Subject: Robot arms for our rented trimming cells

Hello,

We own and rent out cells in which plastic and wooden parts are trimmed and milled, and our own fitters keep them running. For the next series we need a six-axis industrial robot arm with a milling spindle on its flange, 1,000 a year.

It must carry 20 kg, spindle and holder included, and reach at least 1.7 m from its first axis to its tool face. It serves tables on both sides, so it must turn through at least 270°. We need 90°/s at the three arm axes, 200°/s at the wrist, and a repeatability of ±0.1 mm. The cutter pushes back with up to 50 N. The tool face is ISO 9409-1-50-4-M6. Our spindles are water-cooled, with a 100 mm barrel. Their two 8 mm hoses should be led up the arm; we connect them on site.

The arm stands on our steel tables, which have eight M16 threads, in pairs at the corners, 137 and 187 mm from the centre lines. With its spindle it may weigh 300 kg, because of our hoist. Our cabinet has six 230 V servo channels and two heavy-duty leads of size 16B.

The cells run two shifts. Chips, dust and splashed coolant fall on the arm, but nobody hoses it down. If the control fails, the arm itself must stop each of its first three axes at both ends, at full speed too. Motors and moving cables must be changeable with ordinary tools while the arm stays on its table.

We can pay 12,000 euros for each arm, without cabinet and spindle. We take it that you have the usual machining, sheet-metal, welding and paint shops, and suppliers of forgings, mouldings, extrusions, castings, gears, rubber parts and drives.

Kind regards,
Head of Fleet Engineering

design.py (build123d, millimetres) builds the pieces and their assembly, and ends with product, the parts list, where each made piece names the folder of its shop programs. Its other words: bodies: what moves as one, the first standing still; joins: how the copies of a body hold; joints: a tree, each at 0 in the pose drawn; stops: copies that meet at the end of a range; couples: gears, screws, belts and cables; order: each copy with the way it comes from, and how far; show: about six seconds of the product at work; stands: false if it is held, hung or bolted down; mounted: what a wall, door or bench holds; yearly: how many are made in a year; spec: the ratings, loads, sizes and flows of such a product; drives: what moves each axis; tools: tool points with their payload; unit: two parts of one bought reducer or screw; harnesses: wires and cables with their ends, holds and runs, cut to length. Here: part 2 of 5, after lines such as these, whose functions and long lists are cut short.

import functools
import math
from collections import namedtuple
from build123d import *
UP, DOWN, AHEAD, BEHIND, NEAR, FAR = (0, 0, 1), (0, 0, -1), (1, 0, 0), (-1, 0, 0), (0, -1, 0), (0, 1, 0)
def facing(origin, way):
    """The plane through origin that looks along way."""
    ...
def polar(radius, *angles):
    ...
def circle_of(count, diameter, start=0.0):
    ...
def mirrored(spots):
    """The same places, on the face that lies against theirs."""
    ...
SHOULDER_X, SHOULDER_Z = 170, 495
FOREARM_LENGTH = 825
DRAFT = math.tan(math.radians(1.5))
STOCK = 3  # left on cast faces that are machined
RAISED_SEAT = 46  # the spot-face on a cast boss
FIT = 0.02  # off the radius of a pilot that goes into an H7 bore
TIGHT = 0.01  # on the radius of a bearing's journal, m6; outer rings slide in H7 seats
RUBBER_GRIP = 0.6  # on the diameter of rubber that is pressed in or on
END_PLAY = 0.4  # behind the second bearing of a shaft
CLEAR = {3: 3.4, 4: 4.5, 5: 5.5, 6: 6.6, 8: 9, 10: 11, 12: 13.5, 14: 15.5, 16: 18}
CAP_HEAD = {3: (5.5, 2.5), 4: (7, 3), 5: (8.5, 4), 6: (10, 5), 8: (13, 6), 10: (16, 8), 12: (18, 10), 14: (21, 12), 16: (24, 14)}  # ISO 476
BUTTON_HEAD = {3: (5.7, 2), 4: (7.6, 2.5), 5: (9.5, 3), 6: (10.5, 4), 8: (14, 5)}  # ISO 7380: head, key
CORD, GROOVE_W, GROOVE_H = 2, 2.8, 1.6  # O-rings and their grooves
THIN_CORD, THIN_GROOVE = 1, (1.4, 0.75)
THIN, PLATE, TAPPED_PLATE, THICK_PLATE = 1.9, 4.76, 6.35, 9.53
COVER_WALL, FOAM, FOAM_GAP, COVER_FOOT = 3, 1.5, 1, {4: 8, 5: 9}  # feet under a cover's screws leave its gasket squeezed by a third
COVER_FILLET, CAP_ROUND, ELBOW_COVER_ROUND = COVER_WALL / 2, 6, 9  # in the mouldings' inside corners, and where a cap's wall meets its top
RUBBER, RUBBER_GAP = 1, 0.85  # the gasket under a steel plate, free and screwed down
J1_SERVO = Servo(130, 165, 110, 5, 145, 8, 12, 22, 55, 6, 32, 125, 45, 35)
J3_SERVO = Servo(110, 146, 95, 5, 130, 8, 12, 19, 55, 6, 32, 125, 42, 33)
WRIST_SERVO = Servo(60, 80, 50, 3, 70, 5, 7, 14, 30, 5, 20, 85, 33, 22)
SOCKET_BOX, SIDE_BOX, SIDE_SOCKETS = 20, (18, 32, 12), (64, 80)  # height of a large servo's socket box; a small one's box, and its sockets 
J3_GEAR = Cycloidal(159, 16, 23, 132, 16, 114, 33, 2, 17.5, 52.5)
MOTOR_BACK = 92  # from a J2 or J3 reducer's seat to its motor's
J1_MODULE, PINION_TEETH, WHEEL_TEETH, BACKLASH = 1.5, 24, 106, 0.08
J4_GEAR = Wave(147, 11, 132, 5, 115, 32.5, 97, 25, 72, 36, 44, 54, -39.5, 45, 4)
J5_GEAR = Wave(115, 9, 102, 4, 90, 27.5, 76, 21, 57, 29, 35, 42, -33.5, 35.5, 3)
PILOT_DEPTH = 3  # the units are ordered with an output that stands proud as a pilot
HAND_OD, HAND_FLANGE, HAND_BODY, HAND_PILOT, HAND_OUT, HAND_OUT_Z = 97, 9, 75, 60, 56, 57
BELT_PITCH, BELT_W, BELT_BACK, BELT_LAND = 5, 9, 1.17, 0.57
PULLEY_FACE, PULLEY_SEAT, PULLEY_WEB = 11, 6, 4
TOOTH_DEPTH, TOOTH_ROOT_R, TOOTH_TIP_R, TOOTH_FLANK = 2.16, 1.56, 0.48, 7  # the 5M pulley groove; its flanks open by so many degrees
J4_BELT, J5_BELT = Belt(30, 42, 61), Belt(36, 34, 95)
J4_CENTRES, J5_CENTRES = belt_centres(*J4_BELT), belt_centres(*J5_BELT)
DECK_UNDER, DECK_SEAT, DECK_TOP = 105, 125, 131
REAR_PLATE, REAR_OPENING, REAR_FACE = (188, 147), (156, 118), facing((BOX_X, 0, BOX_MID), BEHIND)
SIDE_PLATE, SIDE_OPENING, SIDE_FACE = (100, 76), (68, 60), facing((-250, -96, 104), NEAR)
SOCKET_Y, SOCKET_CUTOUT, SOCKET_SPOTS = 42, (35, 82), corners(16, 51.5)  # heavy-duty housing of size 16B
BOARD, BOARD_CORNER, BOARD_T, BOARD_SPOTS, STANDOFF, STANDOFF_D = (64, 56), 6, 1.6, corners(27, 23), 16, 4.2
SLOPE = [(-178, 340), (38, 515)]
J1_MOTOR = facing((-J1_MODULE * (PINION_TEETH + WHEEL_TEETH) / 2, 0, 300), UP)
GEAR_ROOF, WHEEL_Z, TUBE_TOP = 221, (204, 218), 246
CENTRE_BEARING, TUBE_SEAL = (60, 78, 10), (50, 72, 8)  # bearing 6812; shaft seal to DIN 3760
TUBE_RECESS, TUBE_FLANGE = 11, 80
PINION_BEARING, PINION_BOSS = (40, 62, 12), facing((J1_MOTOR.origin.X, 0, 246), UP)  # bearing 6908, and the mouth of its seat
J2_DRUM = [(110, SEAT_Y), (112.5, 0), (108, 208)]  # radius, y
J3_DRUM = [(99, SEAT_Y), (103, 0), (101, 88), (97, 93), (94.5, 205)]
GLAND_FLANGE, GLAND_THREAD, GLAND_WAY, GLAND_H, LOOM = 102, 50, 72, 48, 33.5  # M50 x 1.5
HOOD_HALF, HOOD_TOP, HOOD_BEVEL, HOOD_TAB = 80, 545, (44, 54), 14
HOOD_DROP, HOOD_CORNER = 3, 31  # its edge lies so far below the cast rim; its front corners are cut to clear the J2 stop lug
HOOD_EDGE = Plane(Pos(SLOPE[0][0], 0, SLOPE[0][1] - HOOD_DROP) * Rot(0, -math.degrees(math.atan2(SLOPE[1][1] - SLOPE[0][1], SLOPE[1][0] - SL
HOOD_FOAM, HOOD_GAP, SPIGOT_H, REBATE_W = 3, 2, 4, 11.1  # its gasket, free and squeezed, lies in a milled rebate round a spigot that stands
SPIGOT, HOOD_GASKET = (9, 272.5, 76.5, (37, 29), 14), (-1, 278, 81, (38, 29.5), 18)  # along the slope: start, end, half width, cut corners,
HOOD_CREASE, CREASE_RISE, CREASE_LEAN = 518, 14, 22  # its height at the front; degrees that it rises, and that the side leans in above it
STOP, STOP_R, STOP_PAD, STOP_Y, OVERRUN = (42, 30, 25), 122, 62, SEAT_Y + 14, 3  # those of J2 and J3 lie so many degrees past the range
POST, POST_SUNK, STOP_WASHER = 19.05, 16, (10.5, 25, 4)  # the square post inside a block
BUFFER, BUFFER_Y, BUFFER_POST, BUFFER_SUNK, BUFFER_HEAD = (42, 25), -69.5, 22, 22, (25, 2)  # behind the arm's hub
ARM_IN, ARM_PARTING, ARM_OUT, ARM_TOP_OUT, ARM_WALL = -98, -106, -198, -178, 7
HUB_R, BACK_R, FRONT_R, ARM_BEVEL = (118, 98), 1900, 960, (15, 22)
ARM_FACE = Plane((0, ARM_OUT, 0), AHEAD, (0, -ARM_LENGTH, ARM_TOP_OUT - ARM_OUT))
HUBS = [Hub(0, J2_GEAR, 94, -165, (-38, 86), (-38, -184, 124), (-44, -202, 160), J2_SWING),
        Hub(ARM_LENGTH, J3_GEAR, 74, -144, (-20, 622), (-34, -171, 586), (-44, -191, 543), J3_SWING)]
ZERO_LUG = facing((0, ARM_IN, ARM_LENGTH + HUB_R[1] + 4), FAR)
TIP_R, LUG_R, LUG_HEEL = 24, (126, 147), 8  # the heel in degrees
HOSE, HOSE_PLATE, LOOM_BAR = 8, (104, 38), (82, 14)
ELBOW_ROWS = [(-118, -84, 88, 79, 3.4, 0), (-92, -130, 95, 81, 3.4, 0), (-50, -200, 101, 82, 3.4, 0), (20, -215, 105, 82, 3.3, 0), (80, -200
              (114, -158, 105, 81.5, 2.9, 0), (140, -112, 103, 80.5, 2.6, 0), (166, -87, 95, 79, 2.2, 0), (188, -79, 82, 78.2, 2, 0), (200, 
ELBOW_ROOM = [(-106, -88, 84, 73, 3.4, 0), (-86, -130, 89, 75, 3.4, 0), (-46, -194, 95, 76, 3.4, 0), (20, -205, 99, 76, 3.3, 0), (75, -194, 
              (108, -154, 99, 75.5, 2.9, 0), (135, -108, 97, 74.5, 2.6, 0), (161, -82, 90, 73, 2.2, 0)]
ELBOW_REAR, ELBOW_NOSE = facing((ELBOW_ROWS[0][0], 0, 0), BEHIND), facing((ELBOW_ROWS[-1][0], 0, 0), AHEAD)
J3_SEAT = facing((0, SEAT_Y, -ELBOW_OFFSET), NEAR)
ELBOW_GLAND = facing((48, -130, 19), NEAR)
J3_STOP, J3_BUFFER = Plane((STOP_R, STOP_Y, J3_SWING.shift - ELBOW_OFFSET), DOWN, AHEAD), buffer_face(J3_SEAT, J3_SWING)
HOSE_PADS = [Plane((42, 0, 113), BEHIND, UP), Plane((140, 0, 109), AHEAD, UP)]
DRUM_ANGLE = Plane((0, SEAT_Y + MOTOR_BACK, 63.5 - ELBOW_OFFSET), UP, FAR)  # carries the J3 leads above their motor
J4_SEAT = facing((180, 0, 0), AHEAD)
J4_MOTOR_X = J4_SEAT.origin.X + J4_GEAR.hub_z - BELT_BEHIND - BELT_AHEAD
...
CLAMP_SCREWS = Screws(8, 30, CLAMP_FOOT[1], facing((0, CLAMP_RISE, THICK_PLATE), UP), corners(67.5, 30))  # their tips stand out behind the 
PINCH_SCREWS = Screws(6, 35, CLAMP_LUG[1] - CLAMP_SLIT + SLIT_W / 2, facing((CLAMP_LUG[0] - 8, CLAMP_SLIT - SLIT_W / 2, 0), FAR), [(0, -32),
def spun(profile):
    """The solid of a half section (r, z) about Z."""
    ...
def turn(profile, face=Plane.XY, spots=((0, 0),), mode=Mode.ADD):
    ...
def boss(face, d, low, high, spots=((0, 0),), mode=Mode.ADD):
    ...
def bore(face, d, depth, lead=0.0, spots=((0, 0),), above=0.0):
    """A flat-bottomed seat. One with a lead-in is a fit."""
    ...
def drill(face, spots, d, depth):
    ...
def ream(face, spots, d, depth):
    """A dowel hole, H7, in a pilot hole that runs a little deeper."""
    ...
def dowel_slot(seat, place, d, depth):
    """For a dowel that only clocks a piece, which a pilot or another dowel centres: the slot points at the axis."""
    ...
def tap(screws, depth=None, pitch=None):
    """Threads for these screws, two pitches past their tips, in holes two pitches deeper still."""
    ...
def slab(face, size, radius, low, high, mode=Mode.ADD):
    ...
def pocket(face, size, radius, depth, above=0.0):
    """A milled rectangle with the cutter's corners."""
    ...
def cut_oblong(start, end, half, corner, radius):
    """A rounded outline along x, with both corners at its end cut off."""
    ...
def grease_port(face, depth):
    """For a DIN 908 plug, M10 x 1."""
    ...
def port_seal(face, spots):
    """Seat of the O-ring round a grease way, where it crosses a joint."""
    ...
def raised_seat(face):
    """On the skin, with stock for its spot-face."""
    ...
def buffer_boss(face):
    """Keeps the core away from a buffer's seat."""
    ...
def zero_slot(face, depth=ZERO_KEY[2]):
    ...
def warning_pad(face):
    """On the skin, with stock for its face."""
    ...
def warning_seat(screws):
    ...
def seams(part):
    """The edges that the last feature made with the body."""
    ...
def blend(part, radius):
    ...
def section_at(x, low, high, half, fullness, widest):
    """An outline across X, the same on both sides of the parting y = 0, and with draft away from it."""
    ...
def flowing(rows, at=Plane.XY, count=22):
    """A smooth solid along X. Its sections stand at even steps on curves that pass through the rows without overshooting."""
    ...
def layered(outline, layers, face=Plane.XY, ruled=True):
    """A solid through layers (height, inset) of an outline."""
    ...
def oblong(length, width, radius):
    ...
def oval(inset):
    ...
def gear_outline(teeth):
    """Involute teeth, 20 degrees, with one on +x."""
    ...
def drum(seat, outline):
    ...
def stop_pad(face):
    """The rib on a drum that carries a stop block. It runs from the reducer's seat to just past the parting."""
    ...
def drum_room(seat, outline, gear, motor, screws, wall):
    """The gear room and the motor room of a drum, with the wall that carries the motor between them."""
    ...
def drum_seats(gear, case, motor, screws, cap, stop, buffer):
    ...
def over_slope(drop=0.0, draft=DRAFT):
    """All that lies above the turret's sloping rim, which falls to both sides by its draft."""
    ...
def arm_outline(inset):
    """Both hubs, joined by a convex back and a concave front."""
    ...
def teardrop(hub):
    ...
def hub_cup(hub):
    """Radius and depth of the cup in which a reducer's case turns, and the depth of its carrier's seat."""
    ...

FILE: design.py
def stop_lug(hub):
    """Its toe lies flat on the stop block; its heel reaches in toward the drum and meets the buffer."""
    swing = hub.swing
    start, flank = swing.block + swing.side * (swing.range[1] + OVERRUN), swing.shift + swing.side * STOP[0] / 2
    inner = LUG_R[0] + abs(swing.shift) / 4
    heel = [(LUG_R[1], swing.span / 3), (LUG_R[1], 0), (swing.rim + 6, 0), (swing.rim + 6, LUG_HEEL), (inner + 1, LUG_HEEL)]
    points = [polar(r, start + math.degrees(math.asin(flank / r)))[0] for r in (inner, LUG_R[1])] + [polar(r, start + swing.side * (swing.span - angle))[0] for r, angle in heel]
    with BuildPart() as lug:
        with BuildSketch(facing((0, ARM_IN - 2, hub.z), NEAR)) as outline:
            Polygon(*points[::swing.side], align=None)
            fillet(outline.vertices(), 3)
        extrude(amount=-swing.lug - 2, taper=1)
    return lug.part


@functools.cache
def arm_skin():
    layers = [(facing((0, ARM_IN, 0), NEAR), 4), (facing((0, ARM_PARTING, 0), NEAR), 0), (ARM_FACE.offset(-ARM_BEVEL[1]), 2), (ARM_FACE, ARM_BEVEL[0])]
    with BuildPart() as skin:
        add(Solid.make_loft([face * arm_outline(inset) for face, inset in layers], True))
        fillet([edge for edge in skin.edges() if edge.length > 150 and edge.center().Y < ARM_PARTING - 10], 9)
        add(layered(oblong(26, 34, 5), [(0, 0.5), (ARM_IN - ARM_PARTING, 0), (16, 0.5)], facing(ZERO_LUG.origin - (0, 0, 5), NEAR)))
        for hub, screws in zip(HUBS, HOSE_SCREWS):
            turn([(0, -12), (21, -12), (17, 2), (0, 2)], screws.face, screws.spots)
            add(stop_lug(hub))
    return skin.part


def cup_room(hub):
    radius, depth, seat = hub_cup(hub)
    pilot = hub.gear.output / 2 - STOCK
    with BuildPart() as room:
        turn([(0, 10), (radius - STOCK, 10), (radius - STOCK, STOCK - depth, 2), (pilot, STOCK - depth), (pilot, STOCK - seat, 2), (0, STOCK - seat)], facing((0, ARM_IN, hub.z), FAR))
    return room.part


@functools.cache
def arm_room():
    layers = [(facing((0, ARM_IN - ARM_WALL, 0), NEAR), ARM_WALL + 4), (facing((0, ARM_PARTING - 4, 0), NEAR), ARM_WALL), (ARM_FACE.offset(-ARM_BEVEL[1] - 2), ARM_WALL + 2), (ARM_FACE.offset(-ARM_WALL), ARM_BEVEL[0] + 5)]
    with BuildPart() as room:
        add(Solid.make_loft([face * arm_outline(inset) for face, inset in layers], True))
        fillet([edge for edge in room.edges() if edge.length > 150], 4)
        for hub, r in zip(HUBS, HUB_R):
            boss(facing((0, 0, hub.z), NEAR), 2 * r - 6, 0, -ARM_OUT, mode=Mode.SUBTRACT)
        for hub, bar, plate in zip(HUBS, BAR_SCREWS, HOSE_SCREWS):
            floor = hub_cup(hub)[1] + ARM_WALL + 1 - ARM_IN
            add(layered(teardrop(hub), [(floor, 3), (10 - ARM_OUT, -1)], Plane.XZ))
            slab(facing((hub.bar[0], 0, hub.tip[1]), NEAR), (LOOM_BAR[0] + 6, 104), 8, floor, 3 - hub.bar[1])  # the loom's way in
            turn([(0, 0), (hub.gear.output / 2 + 12, 0), (hub.gear.output / 2 + 12, floor), (hub.gear.output / 2 + 3, STOCK - hub.floor), (0, STOCK - hub.floor)], facing((0, 0, hub.z), NEAR), mode=Mode.SUBTRACT)
            boss(bar.face, 16, 0, 10, bar.spots, Mode.SUBTRACT)
            boss(plate.face, 22, -22, 0, plate.spots, Mode.SUBTRACT)
    return room.part


def make_upper_arm():
    with BuildPart() as arm:
        add(arm_skin())
        add([arm_room(), *map(cup_room, HUBS)], mode=Mode.SUBTRACT)
        for hub, screws, bar, plate in zip(HUBS, (J2_HUB, J3_HUB), BAR_SCREWS, HOSE_SCREWS):
            inner, floor = facing((0, ARM_IN, hub.z), FAR), facing((0, hub.floor, hub.z), NEAR)
            radius, depth, seat = hub_cup(hub)
            bore(inner, 2 * radius, depth)
            bore(inner.offset(-depth), hub.gear.output, seat - depth, 1)
            dowel_slot(inner.offset(-seat), mirrored(DOWELS[hub.gear])[0], HUB_DOWEL[0], HUB_SLOT_DEPTH)
            port_seal(inner.offset(-seat), mirrored(PORTS[hub.gear]))
            bore(floor, hub.gear.output + 12, 0, above=STOCK + 1)
            drill(floor, screws.spots, CLEAR[screws.size], screws.grip + STOCK + 1)
            tap(Screws(10, 8, 0, floor, PORTS[hub.gear]), screws.grip + STOCK + 2, 1.0)
            bore(bar.face.offset(bar.grip), 11, 0, spots=bar.spots, above=5)
            drill(bar.face.offset(bar.grip), bar.spots, CLEAR[bar.size], bar.grip + 1)
            bore(plate.face, 38, 0, spots=plate.spots, above=3)
            tap(plate)
        pocket(facing(ZERO_LUG.origin + (0, 0, 18), FAR), (44, 20), 8, 18)
        ream(ZERO_LUG, [(0, 0)], ZERO_PIN, 17)
        zero_slot(facing((-J2_ZERO, ARM_IN, 0), FAR))
    return arm.part


@functools.cache
def elbow_skin():
    with BuildPart() as skin:
        add(flowing(ELBOW_ROWS, count=28))
        turn([(0, 0), (GLAND_FLANGE / 2 + 3, 0), (GLAND_FLANGE / 2 + 25, -110), (0, -110)], ELBOW_GLAND)
        blend(skin, 35)
        drum(J3_SEAT, J3_DRUM)
        blend(skin, 12)
        stop_pad(J3_STOP)
        turn([(0, 0), (10, 0), (11, -22), (0, -22)], J3_ZERO)
        raised_seat(J3_BUFFER)
        raised_seat(J4_WINDOW)
        warning_pad(WARNING_SCREWS[1].face)
        for pad in HOSE_PADS:
            add(layered(oblong(30, 34, 5), [(-TIE_FOOT / 2 - 3, 1), (0, 0), (TIE_FOOT / 2 + 3, 1)], facing(pad.origin - (0, 0, 14), NEAR)))
    return skin.part


def elbow_end(inset):
    x, low, high, half, fullness, widest = ELBOW_ROWS[0]
    return ELBOW_REAR.to_local_coords(section_at(x, low + inset, high - inset, half - inset, fullness, widest))


@functools.cache
def elbow_room():
    with BuildPart() as room:
        add(flowing(ELBOW_ROOM))
        boss(J3_SEAT, 2 * J3_DRUM[0][0], -MOTOR_BACK - STOCK, 10, mode=Mode.SUBTRACT)
        add(layered(elbow_end, [(-20, 8), (10, 8)], ELBOW_REAR))
        boss(ELBOW_REAR, 16, -22, 11, ELBOW_COVER_SCREWS.spots, Mode.SUBTRACT)
        turn([(0, 10), (GLAND_WAY / 2, 10), (GLAND_WAY / 2, -15), (GLAND_FLANGE / 2 - 2, -22), (GLAND_FLANGE / 2 + 6, -95), (0, -95)], ELBOW_GLAND)
        for side in (-1, 1):  # pads for the J4 motor plate
            slab(facing(J4_PLATE_SCREWS.face.origin + (0, side * 64, 0), BEHIND), (50, 46), 6, -40, STOCK, Mode.SUBTRACT)
        body, mouth = J4_GEAR.body / 2 - STOCK, J4_GEAR.od / 2 + 1 - STOCK
        turn([(0, 2 - J4_GEAR.depth), (body, 2 - J4_GEAR.depth), (body, STOCK), (mouth, STOCK), (mouth, 36), (0, 36)], J4_SEAT)
        add(drum_room(J3_SEAT, J3_DRUM, J3_GEAR, J3_SERVO, J3_MOTOR_SCREWS, 7))
        buffer_boss(J3_BUFFER)
        slab(DRUM_ANGLE, (14, 28), 6, -17, 0, Mode.SUBTRACT)  # keeps its threads out of the grease room
    return room.part


def make_elbow_housing():
    with BuildPart() as elbow:
        add(elbow_skin())
        add(elbow_room(), mode=Mode.SUBTRACT)
        drum_seats(J3_GEAR, J3_CASE, J3_SERVO, J3_MOTOR_SCREWS, J3_CAP_SCREWS, STOP_SCREWS[2], BUFFER_SCREWS[1])
        ream(J3_ZERO, [(0, 0)], ZERO_PIN, 10)
        zero_slot(facing(ELBOW_NOSE.origin + (0, J4_ZERO, 0), AHEAD))
        bore(ELBOW_NOSE, J4_GEAR.od + 1, ELBOW_NOSE.origin.X - J4_SEAT.origin.X)
        bore(J4_SEAT, J4_GEAR.body, J4_GEAR.depth + 0.5, 0.5)
        for side in (-1, 1):
            pocket(facing(J4_PLATE_SCREWS.face.origin + (0, side * 42, 0), BEHIND), (28, 56), 8, 0, STOCK + 1)
        for pad in HOSE_PADS:
            pocket(pad, (40, 60), 8, 0, 5)
            tap(TIE_SCREWS._replace(face=pad))
        grease_port(J3_FILL, 11)
        bore(J4_WINDOW, RAISED_SEAT, 0, above=STOCK)
        tap(Screws(WINDOW[0], WINDOW[2], 0, J4_WINDOW, [(0, 0)]), 19, WINDOW[1])
        jack = JACK_SCREW.face.offset(JACK_SCREW.grip)
        bore(jack, 10, 0, above=STOCK)
        drill(jack, JACK_SCREW.spots, CLEAR[JACK_SCREW.size], JACK_SCREW.grip)
        warning_seat(WARNING_SCREWS[1])
        for screws in (J4_CASE, J4_PLATE_SCREWS, ELBOW_COVER_SCREWS, ELBOW_GLAND_SCREWS, DRUM_ANGLE_SCREWS):
            tap(screws)
    return elbow.part


OVAL_MID = facing((OVAL_X, 0, 0), NEAR)


@functools.cache
def forearm_skin():
    with BuildPart() as skin:
        add(layered(oval, [(-CHEEK, 0), (0, -DRAFT * CHEEK), (CHEEK, 0)], OVAL_MID))
        add(flowing(NECK_ROWS, count=28))
        blend(skin, 8)
    return skin.part


@functools.cache
def fork_gap():
    with BuildPart() as gap:
        slab(facing((FORK_X + 110, 0, 0), UP), (220, 2 * FORK_HALF), 8, -110, 110)
    return gap.part


@functools.cache
def neck_room():
    mouth = RING_PILOT / 2 - STOCK
    root = [(ROOT.origin.X - 10, -mouth, mouth, mouth, 2, 0), (230, -mouth, mouth, mouth, 2, 0), (262, -49, 49, 49, 2.1, 0)]
    neck = [(x, low + FOREARM_WALL, high - FOREARM_WALL, half - FOREARM_WALL, n, mid) for x, low, high, half, n, mid in NECK_ROWS[3:-3]]
    return flowing([*root, *neck, (570, -58, 58, 62, 3.5, 0), (594, -54, 54, 56, 3.5, 0)])


@functools.cache
def forearm_room():
    with BuildPart() as room:
        layers = [(CHEEK - 28, FOREARM_WALL), (CHEEK - 20, RIM), (CHEEK + 10, RIM)]  # the walls are thinner behind the rims
        add(layered(oval, [(-y, inset) for y, inset in layers[::-1]] + layers, OVAL_MID))
        slab(facing((FORK_X + 110 - FOREARM_WALL, 0, 0), UP), (220, 2 * (WEB_Y + STOCK)), 12, -110, 110, Mode.SUBTRACT)
        boss(facing((FOREARM_LENGTH, 0, 0), NEAR), J5_GEAR.body - 2 * STOCK, -CHEEK, CHEEK)
        for side in (-1, 1):  # pads for the J5 motor plate
            slab(facing(J5_MOTOR.origin + (0, 0, side * 58), NEAR), (52, 44), 6, -18, STOCK, Mode.SUBTRACT)
        slab(facing(FOREARM_TIE.origin - (0, 0, 26), FAR), (16, 98), 6, -14, STOCK, Mode.SUBTRACT)
        boss(CLIP_SEAT, CLIP_W + 2, -6, STOCK, mode=Mode.SUBTRACT)
    return room.part


def root_pockets():
    """Faces of the notches in which the root's screw heads lie: from the sides for four, from above and below for two."""
    x = ROOT.origin.X + ROOT_SCREWS.grip + 28
    return [facing((x, y - math.copysign(5.5, y), z), FAR if y > 0 else NEAR) if abs(y) > 1 else facing((x, 0, z - math.copysign(5.5, z)), UP if z > 0 else DOWN) for y, z in ROOT_SCREWS.spots]


def make_forearm():
    with BuildPart() as forearm:
        add(forearm_skin())
        add(neck_room(), mode=Mode.SUBTRACT)
        add(forearm_room(), mode=Mode.SUBTRACT)
        add(fork_gap(), mode=Mode.SUBTRACT)
        bore(ROOT, RING_PILOT, 9, 0.5)
        drill(ROOT, ROOT_SCREWS.spots, CLEAR[ROOT_SCREWS.size], ROOT_SCREWS.grip + 1)
        dowel_slot(ROOT, ROOT_DOWEL[0], 6, 9)
        for face in root_pockets():
            pocket(face, (56, 17), 3.3, 0, 20)
        for screws, pilot, web in ((J5_CASE, J5_GEAR.body, GEAR_WEB_Y), (CARRIER_SCREWS, CARRIER_PILOT, WEB_Y)):
            bore(screws.face, J5_GEAR.od + 2, 0, above=CHEEK - web)
            bore(screws.face, pilot, web - FORK_HALF + 1, 0.5)
            tap(screws, web - FORK_HALF + 2)
        ream(J5_ZERO_HOLE, [(0, 0)], ZERO_PIN, J5_ZERO_HOLE.origin.Y - FORK_HALF + 1)
        pocket(J5_MOTOR, (74, 110), 8, 0, STOCK + 1)
        pocket(FOREARM_TIE, (22, TIE_FOOT + 12), 8, 0, STOCK + 1)
        bore(CLIP_SEAT, CLIP_W + 4, 0, above=STOCK + 1)
        pocket(J5_MARK, (ZERO_KEY[1], CHEEK - FORK_HALF + 10), 3.3, 2.5, 3)
        for screws in (J5_PLATE_SCREWS, TIE_SCREWS._replace(face=FOREARM_TIE), CLIP_SCREW, *OVAL_SCREWS):
            tap(screws)
    return forearm.part


def wrist_outline(inset):
    with BuildSketch() as shape:
        r, rear, front = NOSE_OD / 2 - 1 - inset, WRIST_REAR + inset, WRIST_NOSE - 12 - inset
        Polygon((rear, 10 - r), (-30, -r), (front, -r), (front, r), (-30, r), (rear, r - 10), align=None)
        fillet(shape.vertices(), 12 - inset)
    return shape.wire()


@functools.cache
def wrist_skin():
    with BuildPart() as skin:
        add(layered(wrist_outline, [(-WRIST_HALF, 1.5), (0, 0), (WRIST_HALF, 1.5)], Plane.XZ))
        turn([(0, 0), (NOSE_OD / 2, 0), (NOSE_OD / 2, -19), (NOSE_OD / 2 - 8, -27), (0, -27)], J6_CASE.face)
        turn([(0, 0), (J5_GEAR.output / 2 + 5, 0), (J5_GEAR.output / 2 + 6, -8), (0, -8)], WRIST_HUB)
    return skin.part

@functools.cache
def wrist_room():
    with BuildPart() as room:
        slab(J6_CASE.face, (WRIST_SERVO.frame + 7, WRIST_SERVO.frame + 7), 12, WRIST_REAR + 7 - WRIST_NOSE, 10)
        fillet(room.edges().group_by(Axis.X)[0], 4)
        boss(JOURNAL_SCREWS.face, JOURNAL_PILOT - 2 * STOCK, -25, 10)
        slab(facing((WRIST_NOSE, WRIST_SERVO.frame / 2, 0), AHEAD), (2 * SIDE_BOX[2] + 3, SIDE_BOX[0] + 4), 3, -WRIST_NOSE, 10)  # way for the motor's socket box
    return room.part


def make_wrist_body():
    with BuildPart() as wrist:
        add(wrist_skin())
        add(wrist_room(), mode=Mode.SUBTRACT)
        seat = WRIST_HUB.offset(-PILOT_DEPTH)
        bore(WRIST_HUB, J5_GEAR.output, PILOT_DEPTH, 0.5)
        bore(seat, J5_GEAR.shaft + 3, 2)
        drill(seat, J5_HUB.spots, CLEAR[J5_HUB.size], J5_HUB.grip + 1)
        pocket(facing((-15, WRIST_HALF, 0), FAR), (150, 120), 8, 0, STOCK + 2)
        bore(JOURNAL_SCREWS.face, JOURNAL_PILOT, 24, 0.5)
        bore(facing(seat.offset(-J5_HUB.grip).origin, FAR), 8, 0, spots=J5_HUB.spots, above=14)
        tap(JOURNAL_SCREWS)
        tap(J6_CASE)
        ream(J6_CASE.face, NOSE_DOWELS, 4, 7)
        ream(JOURNAL_SCREWS.face, [(-J5_ZERO, 0)], ZERO_PIN, 8)
    return wrist.part


# ---- Moulded covers


def rounded_room(outline, layers, radius):
    """The room in a cap: its wall meets its top in one radius."""
    room = layered(outline, [(-1, COVER_WALL), (layers[-1][0] - COVER_WALL, COVER_WALL + layers[1][1])])
    return room.fillet(radius, room.edges().group_by(Axis.Z)[-1])


def dish(outline, layers, room, screws, ruled=True):
    """The outside of a cover that lies on z = 0, with a well and a foot for each screw, and the room inside it."""
    top, well = layers[-1][0], CAP_HEAD[screws.size][0] / 2 + COVER_FILLET

    def wells(grow, floor):
        """Each well runs out through the rim."""
        shape = layered(oblong(2 * (well + grow) + 16, 2 * (well + grow), well + grow - 0.5), [(floor, 0), (top + 1, -0.05 * top)])
        shape = shape.fillet(COVER_FILLET, shape.edges().group_by(Axis.Z)[0])
        rim = outline(0)
        ways = [rim.closest_points(Vector(spot))[0] - Vector(spot) for spot in screws.spots]
        return [Pos(*spot) * Rot(0, 0, math.degrees(math.atan2(way.Y, way.X))) * Pos(8, 0) * shape for spot, way in zip(screws.spots, ways)]

    with BuildPart() as outside:
        add(layered(outline, layers, ruled=ruled))
        add(wells(0, COVER_WALL), mode=Mode.SUBTRACT)
        boss(Plane.XY, COVER_FOOT[screws.size], -FOAM_GAP, 0, screws.spots)
    with BuildPart() as inside:
        add(room)
        add(wells(COVER_WALL - 0.5, -COVER_WALL), mode=Mode.SUBTRACT)
        fillet([edge for edge in seams(inside) if edge.bounding_box().max.Z > 0], COVER_FILLET)
    return outside.part, inside.part


def cover(outside, inside, screws):
    with BuildPart() as shell:
        add(outside)
        add(inside, mode=Mode.SUBTRACT)
        boss(Plane.XY, CLEAR[screws.size], -FOAM_GAP, COVER_WALL, screws.spots, Mode.SUBTRACT)
    return shell.part


def round_outline(radius):
    return lambda inset: Wire.make_circle(radius - inset)


def shoulder_cap_form():
    outline, layers = round_outline(J2_DRUM[-1][0] + 1), [(0, 0), (30, 1), (34, 3), (36, 8)]
    return dish(outline, layers, rounded_room(outline, layers, CAP_ROUND), J2_CAP_SCREWS)


def elbow_cap_form():
    outline, layers = round_outline(J3_DRUM[-1][0]), [(0, 0), (6, 0.2), (10, 3), (12, 8)]
    return dish(outline, layers, rounded_room(outline, layers, CAP_ROUND), J3_CAP_SCREWS)


def elbow_cover_form():
    def smooth(inset):
        """The housing's outline without the crease of its parting."""
        rim = elbow_end(inset)
        return Wire([Edge.make_spline([rim @ (k / 32) for k in range(32)], periodic=True)])

    layers = [(0, 0), (7, 0.2), (12, 4), (14, 12)]
    return dish(elbow_end, layers, rounded_room(smooth, layers, ELBOW_COVER_ROUND), ELBOW_COVER_SCREWS)


def oval_cover_form():
    top, crown = OVAL_LAYERS[-1]
    inner = [(height - 1 - (COVER_WALL - 1) * min(2 * height / top, 1), inset + COVER_WALL * (1 - 0.6 * (inset / crown) ** 0.5)) for height, inset in OVAL_LAYERS]
    return dish(oval, OVAL_LAYERS, layered(oval, inner, ruled=False), OVAL_SCREWS[0], ruled=False)


def make_shoulder_cap():
    return cover(*shoulder_cap_form(), J2_CAP_SCREWS)


def make_elbow_cap():
    return cover(*elbow_cap_form(), J3_CAP_SCREWS)


def make_elbow_cover():
    return cover(*elbow_cover_form(), ELBOW_COVER_SCREWS)


def make_oval_cover():
    return cover(*oval_cover_form(), OVAL_SCREWS[0])


def hood_block(inset):
    (rear, low), (front, _) = SLOPE
    rear, front, low, top = rear + inset, front - inset, low - 30, HOOD_TOP - inset
    lean = DRAFT * (top - low)
    with BuildPart() as block:
        with BuildSketch(Plane.XZ):
            Polygon((rear, low), (front + lean - 1, low), (front - 1, top), (rear + lean + HOOD_BEVEL[0] - 0.6 * inset, top), (rear + lean, top - HOOD_BEVEL[1] + 0.6 * inset), align=None)
        extrude(amount=HOOD_HALF + 10, both=True)
        for side in (-1, 1):
            flank = Plane(HOOD_EDGE.from_local_coords((0, side * HOOD_HALF)), z_dir=HOOD_EDGE.z_dir * DRAFT + (0, side, 0))
            corner = Plane((SLOPE[1][0] - HOOD_CORNER, side * HOOD_HALF, SHOULDER_Z), z_dir=(1, side, 1.5 * DRAFT))
            crease = Plane(Pos(SLOPE[1][0], side * HOOD_HALF, HOOD_CREASE) * Rot(0, -CREASE_RISE, 0) * Rot(side * (CREASE_LEAN - 90), 0, 0))
            for plane in (flank, corner, crease):
                split(bisect_by=plane.offset(-inset), keep=Keep.BOTTOM)
        fillet([edge for edge in block.edges() if edge.center().Z > low + 1], 14 - inset)
    return block.part


def hood_form():
    with BuildPart() as outside:
        add(hood_block(0))
        for way, screws in zip((-1, 1), HOOD_SCREWS):
            slab(facing(screws.face.origin - (way * 2, 0, 0), UP), (HOOD_TAB + 2, 80), 2, -5, COVER_WALL)
            blend(outside, COVER_FILLET)
        add(over_slope(HOOD_DROP, 0), mode=Mode.INTERSECT)
    return outside.part, hood_block(COVER_WALL)


def make_hood():
    outside, inside = hood_form()
    with BuildPart() as hood:
        add(outside)
        add(inside, mode=Mode.SUBTRACT)
        for screws in HOOD_SCREWS:
            boss(screws.face, CLEAR[screws.size], -5, COVER_WALL, screws.spots, Mode.SUBTRACT)
    return hood.part


# ---- Turned pieces, about Z


def keyway(servo, low, high):
    """In a hub, to DIN 6885."""
    with Locations((0, 0, low)):
        Box(key_top(servo) + 0.3, servo.key, high - low, align=(Align.MIN, Align.CENTER, Align.MIN), mode=Mode.SUBTRACT)


def key_top(servo):
    return servo.shaft / 2 + 0.4 * servo.key


# The pinion stands about its motor's face
PINION_Z = (J1_MOTOR.origin.Z - WHEEL_Z[1] - 1, J1_MOTOR.origin.Z - WHEEL_Z[0] + 1)
PINION_HUB, PINION_NECK, PINION_START, PINION_SEAT = 45, 32, J1_SERVO.pilot_h + 5, J1_SERVO.shaft_l + 33
PINION_SHOULDER = J1_MOTOR.origin.Z - PINION_BOSS.origin.Z + 1
RELIEF_D, RELIEF_W = 28, 4  # at the bottom of its bore, where the slotting tool and the grinding wheel run out


def make_j1_pinion():
    """Its own bearing goes on over the teeth and stands 28 from the mesh: of 1115 N there at peak torque, 430 reach the motor's bearing."""
    journal, neck = PINION_BEARING[0] / 2 + TIGHT, PINION_SHOULDER + PINION_BEARING[2]
    shaft, tip, (low, high) = J1_SERVO.shaft / 2, J1_MODULE * (PINION_TEETH / 2 + 1), PINION_Z
    with BuildPart() as pinion:
        turn([(shaft, PINION_START, 0.5), (PINION_HUB / 2, PINION_START, 1), (PINION_HUB / 2, PINION_SHOULDER), (journal, PINION_SHOULDER), (journal, neck, 0.5),
              (PINION_NECK / 2, neck), (PINION_NECK / 2, low), (tip, low), (tip, high, 0.5),
              (5.5, high), (5.5, PINION_SEAT), (CLEAR[6] / 2, PINION_SEAT), (CLEAR[6] / 2, J1_SERVO.shaft_l),
              (RELIEF_D / 2, J1_SERVO.shaft_l), (RELIEF_D / 2, J1_SERVO.shaft_l - RELIEF_W), (shaft, J1_SERVO.shaft_l - RELIEF_W)])
        with BuildSketch(Plane.XY.offset(low)):
            Circle(tip + 1)
            add(gear_outline(PINION_TEETH), mode=Mode.SUBTRACT)
        extrude(amount=high - low, mode=Mode.SUBTRACT)
        keyway(J1_SERVO, PINION_START, J1_SERVO.shaft_l - RELIEF_W)
    return pinion.part


def make_j1_cable_tube():
    r, length = TUBE_SEAL[0] / 2, TUBE_TOP - DECK_SEAT - TUBE_RECESS
    with BuildPart() as tube:
        turn([(r - 3, -TUBE_SCREWS.grip, 1.5), (TUBE_FLANGE / 2 - FIT, -TUBE_SCREWS.grip, 0.5), (TUBE_FLANGE / 2 - FIT, 0, 0.5), (r, 0), (r, length, 1.2), (r - 3, length, 1)])
        drill(facing((0, 0, -TUBE_SCREWS.grip), DOWN), TUBE_SCREWS.spots, CLEAR[TUBE_SCREWS.size], TUBE_SCREWS.grip + 1)
    return tube.part


def make_j4_ring():
    top, shaft, output = RING_T + 4, J4_GEAR.shaft / 2 + 1, J4_GEAR.output / 2
    with BuildPart() as ring:
        turn([(SLEEVE_OD / 2 + 0.1, PILOT_DEPTH + 2), (shaft, PILOT_DEPTH + 2), (shaft, PILOT_DEPTH), (output, PILOT_DEPTH), (output, 0, 0.5), (RING_OD / 2, 0, 1), (RING_OD / 2, RING_T, 1),
              (RING_PILOT / 2 - FIT, RING_T), (RING_PILOT / 2 - FIT, top, 0.5), (SLEEVE_OD / 2 + 0.1, top, 0.5)])
        seat = Plane.XY.offset(PILOT_DEPTH + J4_HUB.grip)
        bore(seat, 10, 0, spots=J4_HUB.spots, above=top - seat.origin.Z)
        drill(seat, J4_HUB.spots, CLEAR[J4_HUB.size], J4_HUB.grip + 1)
        tap(ROOT_SCREWS._replace(face=Plane.XY.offset(RING_T)), RING_T + 2)
        tap(SLEEVE_SCREWS._replace(face=Plane.XY.offset(top)))
        ream(Plane.XY.offset(RING_T), ROOT_DOWEL, 6, 8)
        zero_slot(facing((J4_ZERO, 0, RING_T), UP), RING_T + 0.5)
    return ring.part


def make_j4_cable_tube():
    r, length = SLEEVE_OD / 2, SLEEVE_SCREWS.face.origin.X - J4_MOTOR_X - TAPPED_PLATE - 4
    with BuildPart() as tube:
        turn([(r - 2, -length, 0.8), (r, -length, 0.5), (r, 0), (r + 9, 0), (r + 9, SLEEVE_SCREWS.grip, 0.4), (r - 2, SLEEVE_SCREWS.grip, 1.5)])
        drill(Plane.XY.offset(SLEEVE_SCREWS.grip), SLEEVE_SCREWS.spots, CLEAR[SLEEVE_SCREWS.size], SLEEVE_SCREWS.grip + 1)
    return tube.part


def pulley_radius(teeth):
    return teeth * BELT_PITCH / (2 * math.pi) - BELT_LAND


def groove_flank(teeth, off=0.0):
    """One side of the groove on +x, or the path that keeps so far off it: where its flank leaves the root's arc, where it meets the tip's, and where that meets the rim."""
    rim, (along, across) = pulley_radius(teeth), map(Vector, polar(1, TOOTH_FLANK, TOOTH_FLANK + 90))
    root = Vector(rim - TOOTH_DEPTH + TOOTH_ROOT_R, 0)
    aside = root.dot(across) + TOOTH_ROOT_R + TOOTH_TIP_R
    tip = across * aside + along * math.sqrt((rim - TOOTH_TIP_R) ** 2 - aside**2)
    return [(p.X, p.Y) for p in (root + across * (TOOTH_ROOT_R - off), tip - across * (TOOTH_TIP_R + off), tip.normalized() * (rim + off))]


def belt_grooves(teeth, low, high):
    root, tip, rim = groove_flank(teeth)
    outside = rim[0] + 1
    with BuildSketch(mode=Mode.PRIVATE) as groove:
        with BuildLine():
            Line(root, tip)
            RadiusArc(tip, rim, -TOOTH_TIP_R)
            Polyline(rim, (outside, rim[1]), (outside, 0))
            mirror(about=Plane.XZ)
            RadiusArc(root, *mirrored([root]), -TOOTH_ROOT_R)
        make_face()
    with BuildSketch(Plane.XY.offset(low)) as grooves:
        with PolarLocations(0, teeth):
            add(groove.sketch)
    extrude(grooves.sketch, amount=high - low, dir=UP, mode=Mode.SUBTRACT)


def reducer_pulley(gear, belt):
    r, screws, sunk = pulley_radius(belt.reducer), PULLEY_SCREWS[gear], PULLEY_SEAT - PULLEY_WEB
    with BuildPart() as pulley:
        turn([(gear.bore / 2, sunk), (gear.hub / 2, sunk), (gear.hub / 2, 0, 0.3), (r, 0, 0.3), (r, PULLEY_FACE, 0.3), (gear.hub / 2, PULLEY_FACE, 0.5), (gear.hub / 2, PULLEY_SEAT), (gear.bore / 2, PULLEY_SEAT)])
        belt_grooves(belt.reducer, 0, PULLEY_FACE)
        drill(facing((0, 0, sunk), DOWN), screws.spots, CLEAR[screws.size], PULLEY_WEB + 1)
    return pulley.part


def make_j4_reducer_pulley():
    return reducer_pulley(J4_GEAR, J4_BELT)


def make_j5_reducer_pulley():
    return reducer_pulley(J5_GEAR, J5_BELT)


def make_stop_post():
    with BuildPart() as post:
        with BuildSketch(Plane.XY.offset(-POST_SUNK)):
            Rectangle(POST, POST)
        extrude(amount=POST_SUNK + STOP[2])
        drill(Plane.XY.offset(STOP[2]), [(0, 0)], CLEAR[STOP_SCREWS[0].size], POST_SUNK + STOP[2] + 1)
    return post.part


def make_buffer_post():
    screw = BUFFER_SCREWS[0]
    r, head, hole, seat, top = BUFFER_POST / 2 - 0.05, BUFFER_HEAD[0] / 2, CLEAR[screw.size] / 2, screw.grip - BUFFER_SUNK, BUFFER[1] + BUFFER_HEAD[1]
    with BuildPart() as post:
        turn([(hole, -BUFFER_SUNK), (r, -BUFFER_SUNK, 0.5), (r, BUFFER[1]), (head, BUFFER[1]), (head, top, 0.5), (7.5, top), (7.5, seat), (hole, seat)])
    return post.part


def make_j5_journal():
    r, shoulder, flange = SIDE_BEARING[0] / 2 + TIGHT, SIDE_BEARING_Y - WRIST_HALF, JOURNAL_SCREWS.grip
    with BuildPart() as journal:
        turn([(JOURNAL_BORE / 2, -PILOT_DEPTH, 1), (JOURNAL_PILOT / 2 - FIT, -PILOT_DEPTH, 0.5), (JOURNAL_PILOT / 2 - FIT, 0), (CARRIER_PILOT / 2 - 1, 0), (CARRIER_PILOT / 2 - 1, flange, 0.5),
              (r + 2.5, flange), (r + 2.5, shoulder), (r, shoulder), (r, shoulder + SIDE_BEARING[2] + 1, 0.5), (JOURNAL_BORE / 2, shoulder + SIDE_BEARING[2] + 1, 0.5)])
        tap(COIL_DRUM_SCREWS._replace(face=Plane((0, 0, COIL_DRUM.origin.Y - WRIST_HALF), BEHIND, UP)))
        drill(Plane.XY.offset(flange), JOURNAL_SCREWS.spots, CLEAR[JOURNAL_SCREWS.size], flange + 1)
    return journal.part


def make_j5_bearing_carrier():
    """The reducer locates the wrist along its axis, so the bearing's outer ring floats in an H7 seat. The carrier centres itself on it before it is screwed down."""
    r, spigot, low = SIDE_BEARING[1] / 2, CARRIER_PILOT / 2 - 0.1, SIDE_BEARING_Y - WEB_Y - 1
    shoulder, floor, top, wall = low + 1 + SIDE_BEARING[2] + END_PLAY, COIL_Y[0] - WEB_Y, COIL_Y[1] - 3 - WEB_Y, COIL_R[1]
    with BuildPart() as carrier:
        turn([(r, low, 0.5), (spigot, low, 0.5), (spigot, 0), (wall + 2, 0), (wall + 2, top, 0.5), (wall, top, 0.5), (wall, floor), (r - 2.5, floor, 0.5), (r - 2.5, shoulder), (r, shoulder)])
        bore(Plane.XY.offset(floor), 7.5, floor - CARRIER_SCREWS.grip, spots=CARRIER_SCREWS.spots)
        drill(Plane.XY.offset(CARRIER_SCREWS.grip), CARRIER_SCREWS.spots, CLEAR[CARRIER_SCREWS.size], CARRIER_SCREWS.grip + 1)
        bore(Plane.XY.offset(top), 40, top - floor, spots=polar(wall - 3, COIL_ENTRY - 22))  # the lead's way in
    return carrier.part


def make_j5_cable_drum():
    """Its flange keeps the coil from the cover. The lead is tied under it through two holes, and goes in to its plugs by the gap on +x."""
    r, pilot, under, foot = COIL_R[0], JOURNAL_BORE / 2 - 0.1, COIL_Y[1] - COIL_DRUM.origin.Y, COIL_DRUM_SCREWS.grip
    top = under + COIL_FLANGE[1]
    with BuildPart() as spool:
        turn([(pilot - 2, -2, 0.5), (pilot, -2, 0.5), (pilot, 0), (r, 0), (r, under), (COIL_FLANGE[0] / 2, under, 0.5), (COIL_FLANGE[0] / 2, top, 1), (r - 3, top, 1), (r - 3, foot), (pilot - 2, foot, 1)])
        pocket(facing((r - 5, 0, -2), DOWN), (r, COIL_GAP), 6, under + 2)
        drill(facing((0, 0, 0), DOWN), circle_of(3, COIL_PCD, 60), CLEAR[COIL_DRUM_SCREWS.size], foot + 1)
        drill(facing((0, 0, under), DOWN), [polar(COIL_END_R + side * 5, COIL_TIE)[0] for side in (-1, 1)], 4, COIL_FLANGE[1] + 0.1)
    return spool.part


def make_j6_motor_flange():
    """It closes the J6 unit's grease room: each pilot has a step for an O-ring round its mouth."""
    r, case, floor, front, (wide, deep) = WRIST_SERVO.pilot / 2, HAND_PILOT / 2, HAND_PLATE - PILOT_DEPTH - 0.5, Plane.XY.offset(HAND_PLATE), THIN_GROOVE
    with BuildPart() as flange:
        turn([(r, deep, 0.2), (r + wide, deep), (r + wide, 0), (NOSE_OD / 2, 0, 0.5), (NOSE_OD / 2, HAND_PLATE, 0.5),
              (case + wide, HAND_PLATE), (case + wide, HAND_PLATE - deep), (case, HAND_PLATE - deep, 0.2), (case, floor), (r, floor)])
        drill(front, J6_CASE.spots, CLEAR[J6_CASE.size], HAND_PLATE + 1)
        tap(SMALL_MOTOR_SCREWS._replace(face=front), HAND_PLATE + 2)
        ream(front, NOSE_DOWELS[:1], 4, HAND_PLATE + 1)
        dowel_slot(front, NOSE_DOWELS[1], 4, HAND_PLATE + 0.5)
        zero_slot(facing((J6_ZERO, 0, HAND_PLATE), UP), 3.5)
    return flange.part


def make_tool_flange():
    front = Plane.XY.offset(TOOL_FLANGE_T)
    with BuildPart() as flange:
        turn([(10, 0), (HAND_OUT / 2, 0), (HAND_OUT / 2, -PILOT_DEPTH, 0.5), (TOOL_OD / 2 - FIT, -PILOT_DEPTH, 0.5), (TOOL_OD / 2 - FIT, TOOL_FLANGE_T, 1),
              (TOOL_BORE / 2, TOOL_FLANGE_T, 0.5), (TOOL_BORE / 2, TOOL_FLANGE_T - 6), (10, TOOL_FLANGE_T - 6)])
        bore(front, 7.5, TOOL_FLANGE_T - J6_HUB.grip, spots=J6_HUB.spots)
        drill(Plane.XY.offset(J6_HUB.grip), J6_HUB.spots, CLEAR[J6_HUB.size], J6_HUB.grip + 1)
        tap(ADAPTER_SCREWS._replace(face=front))
        ream(front, TOOL_DOWEL_SPOT, TOOL_DOWEL, 8)
    return flange.part


ADAPTER_TOP = ADAPTER_L + 16


def make_tool_adapter():
    with BuildPart() as adapter:
        turn([(12, 0), (TOOL_OD / 2, 0), (TOOL_OD / 2, -ADAPTER_SKIRT, 1), (ADAPTER_OD / 2, -ADAPTER_SKIRT, 1), (ADAPTER_OD / 2, ADAPTER_TOP), (31, ADAPTER_TOP), (31, ADAPTER_SCREWS.grip), (12, ADAPTER_SCREWS.grip)])
        drill(facing((0, 0, 0), DOWN), ADAPTER_SCREWS.spots, CLEAR[ADAPTER_SCREWS.size], ADAPTER_SCREWS.grip + 1)
        dowel_slot(facing((0, 0, 0), DOWN), mirrored(TOOL_DOWEL_SPOT)[0], TOOL_DOWEL, 9)
        split(bisect_by=SLANT, keep=Keep.BOTTOM)
        tap(TOOL_PLATE_SCREWS)
    return adapter.part


def clamp_section(bore_d):
    """The extrusion: a foot, a ring, a grooved side wall and the pinch lugs."""
    r, (lug, far) = SPINDLE_D / 2 + CLAMP_WALL, CLAMP_LUG
    with BuildSketch() as shape:
        with Locations((CLAMP_FOOT[1] / 2 - CLAMP_BASE, 0)):
            Rectangle(CLAMP_FOOT[1], CLAMP_FOOT[0])
        Polygon((-CLAMP_BASE, CLAMP_SIDE), (lug, CLAMP_SIDE), (lug, far), (r, far), (r, 24), (24, r), (-CLAMP_BASE, r), align=None)
        with Locations((-14, CLAMP_SIDE), (22, CLAMP_SIDE), (-14, r)):
            Rectangle(5, 6, mode=Mode.SUBTRACT)
        fillet(shape.vertices(), 0.8)
        Circle(bore_d / 2, mode=Mode.SUBTRACT)
    return shape.sketch


def make_spindle_clamp():
    with BuildPart() as clamp:
        extrude(clamp_section(SPINDLE_D), amount=CLAMP_L / 2, both=True)
        with Locations((CLAMP_LUG[0], CLAMP_SLIT, 0)):
            Box(SPINDLE_D, SLIT_W, CLAMP_L, mode=Mode.SUBTRACT)
        drill(PINCH_SCREWS.face.offset(PINCH_SCREWS.grip), PINCH_SCREWS.spots, CLEAR[PINCH_SCREWS.size], PINCH_SCREWS.grip - 2)
        tap(PINCH_SCREWS._replace(face=facing((PINCH_SCREWS.face.origin.X, CLAMP_SIDE, 0), NEAR)), CLAMP_SLIT - CLAMP_SIDE + 1)
        drill(facing((-CLAMP_BASE, 0, 0), BEHIND), CLAMP_SCREWS.spots, CLEAR[CLAMP_SCREWS.size], CLAMP_SCREWS.grip + 1)
    return clamp.part


# ---- Gaskets, cut from sheet, and moulded buffers


def cover_gasket(outline, width, screws):
    """A band of foam along a cover's rim, and round its feet."""
    foot = COVER_FOOT[screws.size]
    with BuildPart() as gasket:
        with BuildSketch():
            add(Face(outline(0)))
            add(Face(outline(width)).cut(*(Pos(*spot) * Face(Wire.make_circle(foot / 2 + 4)) for spot in screws.spots)), mode=Mode.SUBTRACT)
            holes(screws.spots, foot + 0.5)
        extrude(amount=FOAM, dir=UP)
    return gasket.part


def make_oval_gasket():
    with BuildPart() as gasket:
        add(cover_gasket(oval, RIM + 1, OVAL_SCREWS[0]))
        boss(Plane.XY, J5_GEAR.od + 2, 0, FOAM, [(FOREARM_LENGTH - OVAL_X, 0)], Mode.SUBTRACT)
    return gasket.part


def make_shoulder_cap_gasket():
    return cover_gasket(round_outline(J2_DRUM[-1][0]), 10, J2_CAP_SCREWS)


def make_elbow_cap_gasket():
    return cover_gasket(round_outline(J3_DRUM[-1][0]), 10, J3_CAP_SCREWS)


def make_elbow_cover_gasket():
    return cover_gasket(elbow_end, 8, ELBOW_COVER_SCREWS)


def make_hood_gasket():
    with BuildPart() as gasket:
        with BuildSketch():
            add(Face(cut_oblong(*HOOD_GASKET), [cut_oblong(*SPIGOT)]))
        extrude(amount=HOOD_FOAM, dir=UP)
    return gasket.part


def plate_gasket(blank, opening):
    with BuildPart() as gasket:
        with BuildSketch():
            add(blank)
            add(Face(opening(0)), mode=Mode.SUBTRACT)
        extrude(amount=RUBBER)
    return gasket.part


def make_connector_gasket():
    return plate_gasket(connector_blank(), oblong(*REAR_OPENING, 12))


def make_battery_gasket():
    return plate_gasket(battery_blank(), oblong(*SIDE_OPENING, 8))


def make_gland_gasket():
    return plate_gasket(gland_blank(), round_outline(GLAND_WAY / 2))


def make_stop_block():
    with BuildPart() as block:
        with BuildSketch():
            RectangleRounded(*STOP[:2], 3)
        extrude(amount=STOP[2], taper=1)
        fillet(block.edges().group_by(Axis.Z)[-1], 1.5)
        slab(Plane.XY, (POST - RUBBER_GRIP, POST - RUBBER_GRIP), 0.5, 0, STOP[2], Mode.SUBTRACT)  # stretched over its post
    return block.part


def make_buffer_ring():
    return make_ring(BUFFER_POST - RUBBER_GRIP, *BUFFER)


# ---- Laser-cut pieces, on z = 0


def holes(spots, d):
    with Locations(*spots):
        Circle(d / 2, mode=Mode.SUBTRACT)


def connector_blank():
    with BuildSketch() as blank:
        RectangleRounded(*REAR_PLATE, 8)
        holes(REAR_SCREWS.spots, CLEAR[REAR_SCREWS.size])
    return blank.sketch


def battery_blank():
    with BuildSketch() as blank:
        RectangleRounded(*SIDE_PLATE, 7)
        holes(SIDE_SCREWS.spots, CLEAR[SIDE_SCREWS.size])
        with Locations(Vector(EARTH_SCREW.spots[0]) + (8, 0)):
            SlotCenterToCenter(16, EARTH_WASHER[1] + 2, mode=Mode.SUBTRACT)
    return blank.sketch


def gland_blank():
    with BuildSketch() as blank:
        Circle(GLAND_FLANGE / 2)
        holes(ELBOW_GLAND_SCREWS.spots, CLEAR[ELBOW_GLAND_SCREWS.size])
    return blank.sketch


def make_connector_plate():
    with BuildPart() as plate:
        with BuildSketch():
            add(connector_blank())
            with Locations((-SOCKET_Y, 0), (SOCKET_Y, 0)):
                RectangleRounded(*SOCKET_CUTOUT, 2, mode=Mode.SUBTRACT)
        extrude(amount=PLATE)
        for screws in (SOCKET_SCREWS, EARTH_BAR_SCREWS):
            tap(screws._replace(face=Plane.XY.offset(PLATE)), PLATE + 2)
    return plate.part


def make_battery_plate():
    with BuildPart() as plate:
        with BuildSketch():
            add(battery_blank())
            holes(BOARD_SPOTS, STANDOFF_D)  # for clinch standoffs
        extrude(amount=THIN)
    return plate.part


def make_gland_flange():
    with BuildPart() as flange:
        with BuildSketch():
            add(gland_blank())
            holes([(0, 0)], GLAND_THREAD + 0.4)
        extrude(amount=PLATE)
    return flange.part


def make_hose_plate():
    with BuildPart() as plate:
        with BuildSketch():
            RectangleRounded(*HOSE_PLATE, 16)
            holes(HOSE_SCREWS[0].spots, CLEAR[HOSE_SCREWS[0].size])
        extrude(amount=PLATE)
    return plate.part


def make_warning_plate():
    """Its words are printed on the paint."""
    with BuildPart() as plate:
        with BuildSketch():
            RectangleRounded(*WARNING_PLATE, 4)
            holes(WARNING_SCREWS[0].spots, CLEAR[WARNING_SCREWS[0].size])
        extrude(amount=THIN)
    return plate.part


def make_loom_bar():
    with BuildPart() as bar:
        with BuildSketch() as blank:
            Rectangle(*LOOM_BAR)
            Rectangle(TIE_TONGUE, 30, align=(Align.CENTER, Align.MIN))
            with Locations((0, 26.5)):
                Rectangle(TIE_TONGUE + 12, 7)
            fillet(blank.vertices(), 2.5)
        extrude(amount=TAPPED_PLATE)
        tap(BAR_SCREWS[0]._replace(face=Plane.XY.offset(TAPPED_PLATE)), TAPPED_PLATE + 2)
    return bar.part


def motor_plate(size, motor, screws):
    """A plate that carries a small motor, slotted along y to tighten its belt."""
    with BuildPart() as plate:
        with BuildSketch():
            add(size)
            holes([(0, motor)], WRIST_SERVO.pilot + 0.3)
            with Locations(*screws):
                SlotOverall(CLEAR[5] + 5, CLEAR[5], rotation=90, mode=Mode.SUBTRACT)
        extrude(amount=TAPPED_PLATE)
        tap(SMALL_MOTOR_SCREWS._replace(face=facing((0, motor, TAPPED_PLATE), UP)), TAPPED_PLATE + 2)
    return plate.part

def make_j4_motor_plate():
    half, top = WRIST_SERVO.frame / 2 + 2, J4_CENTRES + WRIST_SERVO.frame / 2 + 1
    with BuildSketch() as outline:
        Polygon((-half, -46), (half, -46), (54, -26), (54, 30), (half, 56), (half, top), (8, J4_PLATE_TOP), (-8, J4_PLATE_TOP), (-half, top), (-half, 56), (-54, 30), (-54, -26), align=None)
        fillet(outline.vertices(), 7)
        holes([(0, 0)], SLEEVE_OD + 5)
    with BuildPart() as plate:
        add(motor_plate(outline.sketch, J4_CENTRES, J4_PLATE_SCREWS.spots))
        tap(TIE_SCREWS._replace(face=Plane((0, ELBOW_ANGLE.origin.Z, TAPPED_PLATE), FAR, UP)), TAPPED_PLATE + 2)
        tap(JACK_SCREW._replace(face=facing((0, J4_PLATE_TOP, TAPPED_PLATE / 2), FAR)), 10.5)
    return plate.part


def make_j5_motor_plate():
    with BuildSketch() as outline:
        RectangleRounded(104, WRIST_SERVO.frame + 4, 8)
    return motor_plate(outline.sketch, 0, [(v, u) for u, v in J5_PLATE_SCREWS.spots])


def make_tool_plate():
    with BuildPart() as plate:
        with BuildSketch():
            with Locations((0, CLAMP_RISE / 2)):
                RectangleRounded(CLAMP_FOOT[0], CLAMP_L + CLAMP_RISE, 4)
        extrude(amount=THICK_PLATE)
        bore(Plane.XY.offset(THICK_PLATE), 11, THICK_PLATE - TOOL_PLATE_SCREWS.grip, spots=TOOL_PLATE_SCREWS.spots)
        drill(Plane.XY.offset(TOOL_PLATE_SCREWS.grip), TOOL_PLATE_SCREWS.spots, CLEAR[TOOL_PLATE_SCREWS.size], TOOL_PLATE_SCREWS.grip + 1)
        tap(CLAMP_SCREWS, THICK_PLATE + 2.5)
    return plate.part


def tie_blank(length):
    """A foot for two screws, and a tongue along x whose head keeps a cable tie on."""
    with BuildSketch() as blank:
        Rectangle(14, TIE_FOOT)
        Rectangle(length, TIE_TONGUE, align=(Align.MIN, Align.CENTER))
        with Locations((length - 3.5, 0)):
            Rectangle(7, TIE_TONGUE + 10)
        fillet(blank.vertices(), 2)
        holes(TIE_SPOTS, CLEAR[TIE_SCREWS.size])
    return blank.sketch


TIE_PLATE_L, HOSE_ANGLE, BEND_K = 62, (13, 42), 0.38  # the hose angle's reach and height
PRONG, PRONG_PITCH = (24, 15), 22  # its three prongs; a hose is pushed down each gap into a round seat
DRUM_TIE = (10, 105, 90)  # the drum angle's reach and height, and that of its tie
GLAND_TONGUE = (30.5, 115, 48, 35)  # on a gland's bracket: where its bend starts, its angle, its length, and the place of its tie
TIE_ANGLE_H, ELBOW_TIE_H, CROSS_TIE_H, ELBOW_PLUGS = 130, 60, 90, (10, -14)  # its height, those of its ties for the wrist's and the J3 leads, and the places of its two plug pairs
WING_REACH, WING_H, WING, WING_PLUGS = 17, 36, (24, 101), (-72, -96)  # the turret angle's reach; the height, width and length of its wing, and the places of its plug pairs
BEND = math.pi / 2 * THIN * (1 + BEND_K)


def unbent(reach, height):
    """Where a height on an angle lies on its flat blank."""
    return reach + height - 4 * THIN + BEND


def tie_slots(x, *places):
    with Locations(*((x, y) for y in places)):
        SlotOverall(8, 3, mode=Mode.SUBTRACT)


def hose_angle_blank():
    top = unbent(*HOSE_ANGLE)
    with BuildSketch() as blank:
        with Locations((-7, 0)):
            Rectangle(top - PRONG[0] + 7, TIE_FOOT, align=(Align.MIN, Align.CENTER))
        with Locations((top - PRONG[0], 0)):
            Rectangle(7, 2 * PRONG_PITCH + PRONG[1], align=(Align.MAX, Align.CENTER))
            with GridLocations(0, PRONG_PITCH, 1, 3):
                Rectangle(*PRONG, align=(Align.MIN, Align.CENTER))
        fillet(blank.vertices(), 3)
        holes(TIE_SPOTS, CLEAR[TIE_SCREWS.size])
        holes([(top - PRONG[0] + HOSE / 2 - 1, side * PRONG_PITCH / 2) for side in (-1, 1)], HOSE)
        with Locations((top - PRONG[0] / 2 - 1, 0)):
            with GridLocations(0, PRONG_PITCH, 1, 3):
                SlotOverall(PRONG[0] - 6, 5, mode=Mode.SUBTRACT)
    return blank.sketch


def drum_angle_blank():
    reach, height, tie = DRUM_TIE
    with BuildSketch() as blank:
        with Locations((-7, 0)):
            RectangleRounded(unbent(reach, height) + 7, 26, 4, align=(Align.MIN, Align.CENTER))
        holes(DRUM_ANGLE_SCREWS.spots, CLEAR[DRUM_ANGLE_SCREWS.size])
        tie_slots(unbent(reach, tie), -5, 5)
    return blank.sketch


def allowance(degrees):
    return BEND * degrees / 90


def gland_bracket_blank():
    start, degrees, length, _ = GLAND_TONGUE
    end = start + allowance(degrees) + length
    with BuildSketch() as blank:
        Rectangle(end, TIE_TONGUE + 4, align=(Align.MIN, Align.CENTER))
        with Locations((end - 3.5, 0), (end - 22.5, 0)):  # the tie lies between two heads, so that it takes push and pull
            Rectangle(7, TIE_TONGUE + 14)
        fillet(blank.vertices(), 2)
        Circle(start - 0.5)
        holes([(0, 0)], GLAND_THREAD + 0.4)
    return blank.sketch


def tie_angle_blank():
    length = unbent(TIE_REACH, TIE_ANGLE_H)
    with BuildSketch() as blank:
        with Locations((-7, 0)):
            RectangleRounded(length + 7, TIE_FOOT + 6, 4, align=(Align.MIN, Align.CENTER))
        holes(TIE_SPOTS, CLEAR[TIE_SCREWS.size])
        tie_slots(unbent(TIE_REACH, ELBOW_TIE_H), -6, 6)
        with Locations(*((unbent(TIE_REACH, CROSS_TIE_H) + side * 5, 0) for side in (-1, 1))):
            SlotOverall(8, 3, rotation=90, mode=Mode.SUBTRACT)
    return blank.sketch


def turret_angle_blank():
    middle, half, trunk = unbent(WING_REACH, WING_H), TIE_FOOT / 2, -TURRET_ANGLE.origin.Y
    low, top = middle - WING[0] / 2, middle + WING[0] / 2
    with BuildSketch() as blank:
        Polygon((-7, -half), (low, -half), (low, -WING[1]), (top, -WING[1]), (top, half), (-7, half), align=None)
        fillet(blank.vertices(), 3)
        holes(TIE_SPOTS, CLEAR[TIE_SCREWS.size])
        tie_slots(middle, trunk + 8, trunk - 8, WING_PLUGS[0] + 15, WING_PLUGS[0] - 15)
    return blank.sketch


def flange_of(start, degrees):
    """Where the flat lies beyond a bend that begins at x = start."""
    return Pos(start, 0, 2 * THIN) * Rot(0, -degrees, 0) * Pos(0, 0, -2 * THIN)


def bent(blank, reach, degrees=90):
    start = reach - 2 * THIN
    end = start + allowance(degrees)
    width = blank.face().split(Plane.YZ.offset(start), Keep.BOTTOM).edges().sort_by(Axis.X)[-1].length
    with BuildPart() as angle:
        extrude(blank.face().split(Plane.YZ.offset(start), Keep.BOTTOM), amount=THIN, dir=UP)
        extrude(flange_of(start, degrees) * Pos(-end, 0) * blank.face().split(Plane.YZ.offset(end), Keep.TOP), amount=THIN, dir=Plane(flange_of(start, degrees)).z_dir)
        with BuildSketch(Plane.YZ.offset(start)):
            Rectangle(width, THIN, align=(Align.CENTER, Align.MIN))
        revolve(axis=Axis((start, 0, 2 * THIN), NEAR), revolution_arc=degrees)
    return angle.part


def make_tie_plate():
    with BuildPart() as plate:
        extrude(tie_blank(TIE_PLATE_L), amount=THIN)
    return plate.part


def make_tie_angle():
    return bent(tie_angle_blank(), TIE_REACH)


def make_turret_angle():
    return bent(turret_angle_blank(), WING_REACH)


def make_drum_angle():
    return bent(drum_angle_blank(), DRUM_TIE[0])


def make_gland_bracket():
    """A ring under a gland's locknut. Its tongue leans in toward the wires, which are tied to it where they leave the conduit."""
    return bent(gland_bracket_blank(), GLAND_TONGUE[0] + 2 * THIN, GLAND_TONGUE[1])


def make_hose_angle():
    return bent(hose_angle_blank(), HOSE_ANGLE[0])


# ---- Bought parts


@functools.cache
def make_screw(kind, size, length):
    head, key = (CAP_HEAD if kind == "ISO4762" else BUTTON_HEAD)[size]
    height = size if kind == "ISO4762" else 0.55 * size
    with BuildPart() as screw:
        with BuildSketch(Plane.XZ):
            with BuildLine():
                tip = min(0.12 * size, 0.6)
                crown, rim = ((head / 2 - 0.09 * size, height), (head / 2, 0.9 * height)) if kind == "ISO4762" else ((0.2 * head, height), (head / 2, 0.15 * height))
                Polyline(crown, (0, height), (0, -length), (size / 2 - tip, -length), (size / 2, tip - length), (size / 2, 0), (head / 2, 0), rim)
                Line(rim, crown) if kind == "ISO4762" else RadiusArc(rim, crown, -0.6 * head)
            make_face()
        revolve(axis=Axis.Z)
        with BuildSketch(Plane.XY.offset(height)):
            RegularPolygon(key / 2, 6, major_radius=False)
        extrude(amount=-0.55 * height, mode=Mode.SUBTRACT)
    return screw.part


def make_ring(inner, outer, height):
    """A washer, a bearing's ring or a standoff."""
    return spun([(inner / 2, 0), (outer / 2, 0), (outer / 2, height), (inner / 2, height)])


def make_bearing_ring(size, outer):
    d, od, width = size
    seat, race = (od if outer else d) / 2, od / 2 - (od - d) / 3 - 0.05 * (not outer)
    return spun([(seat, 0, 0.4), (race, 0, 0.1), (race, width / 2 - 2), (race + 2, width / 2), (race, width / 2 + 2), (race, width, 0.1), (seat, width, 0.4)][::-1 if outer else 1])


def make_dowel(d, length):
    return spun([(0, 0), (d / 2, 0, 0.1 * d), (d / 2, length, 0.1 * d), (0, length)])


def make_o_ring(d, cord=CORD):
    with BuildPart() as ring:
        Torus((d + cord) / 2, cord / 2)
    return ring.part
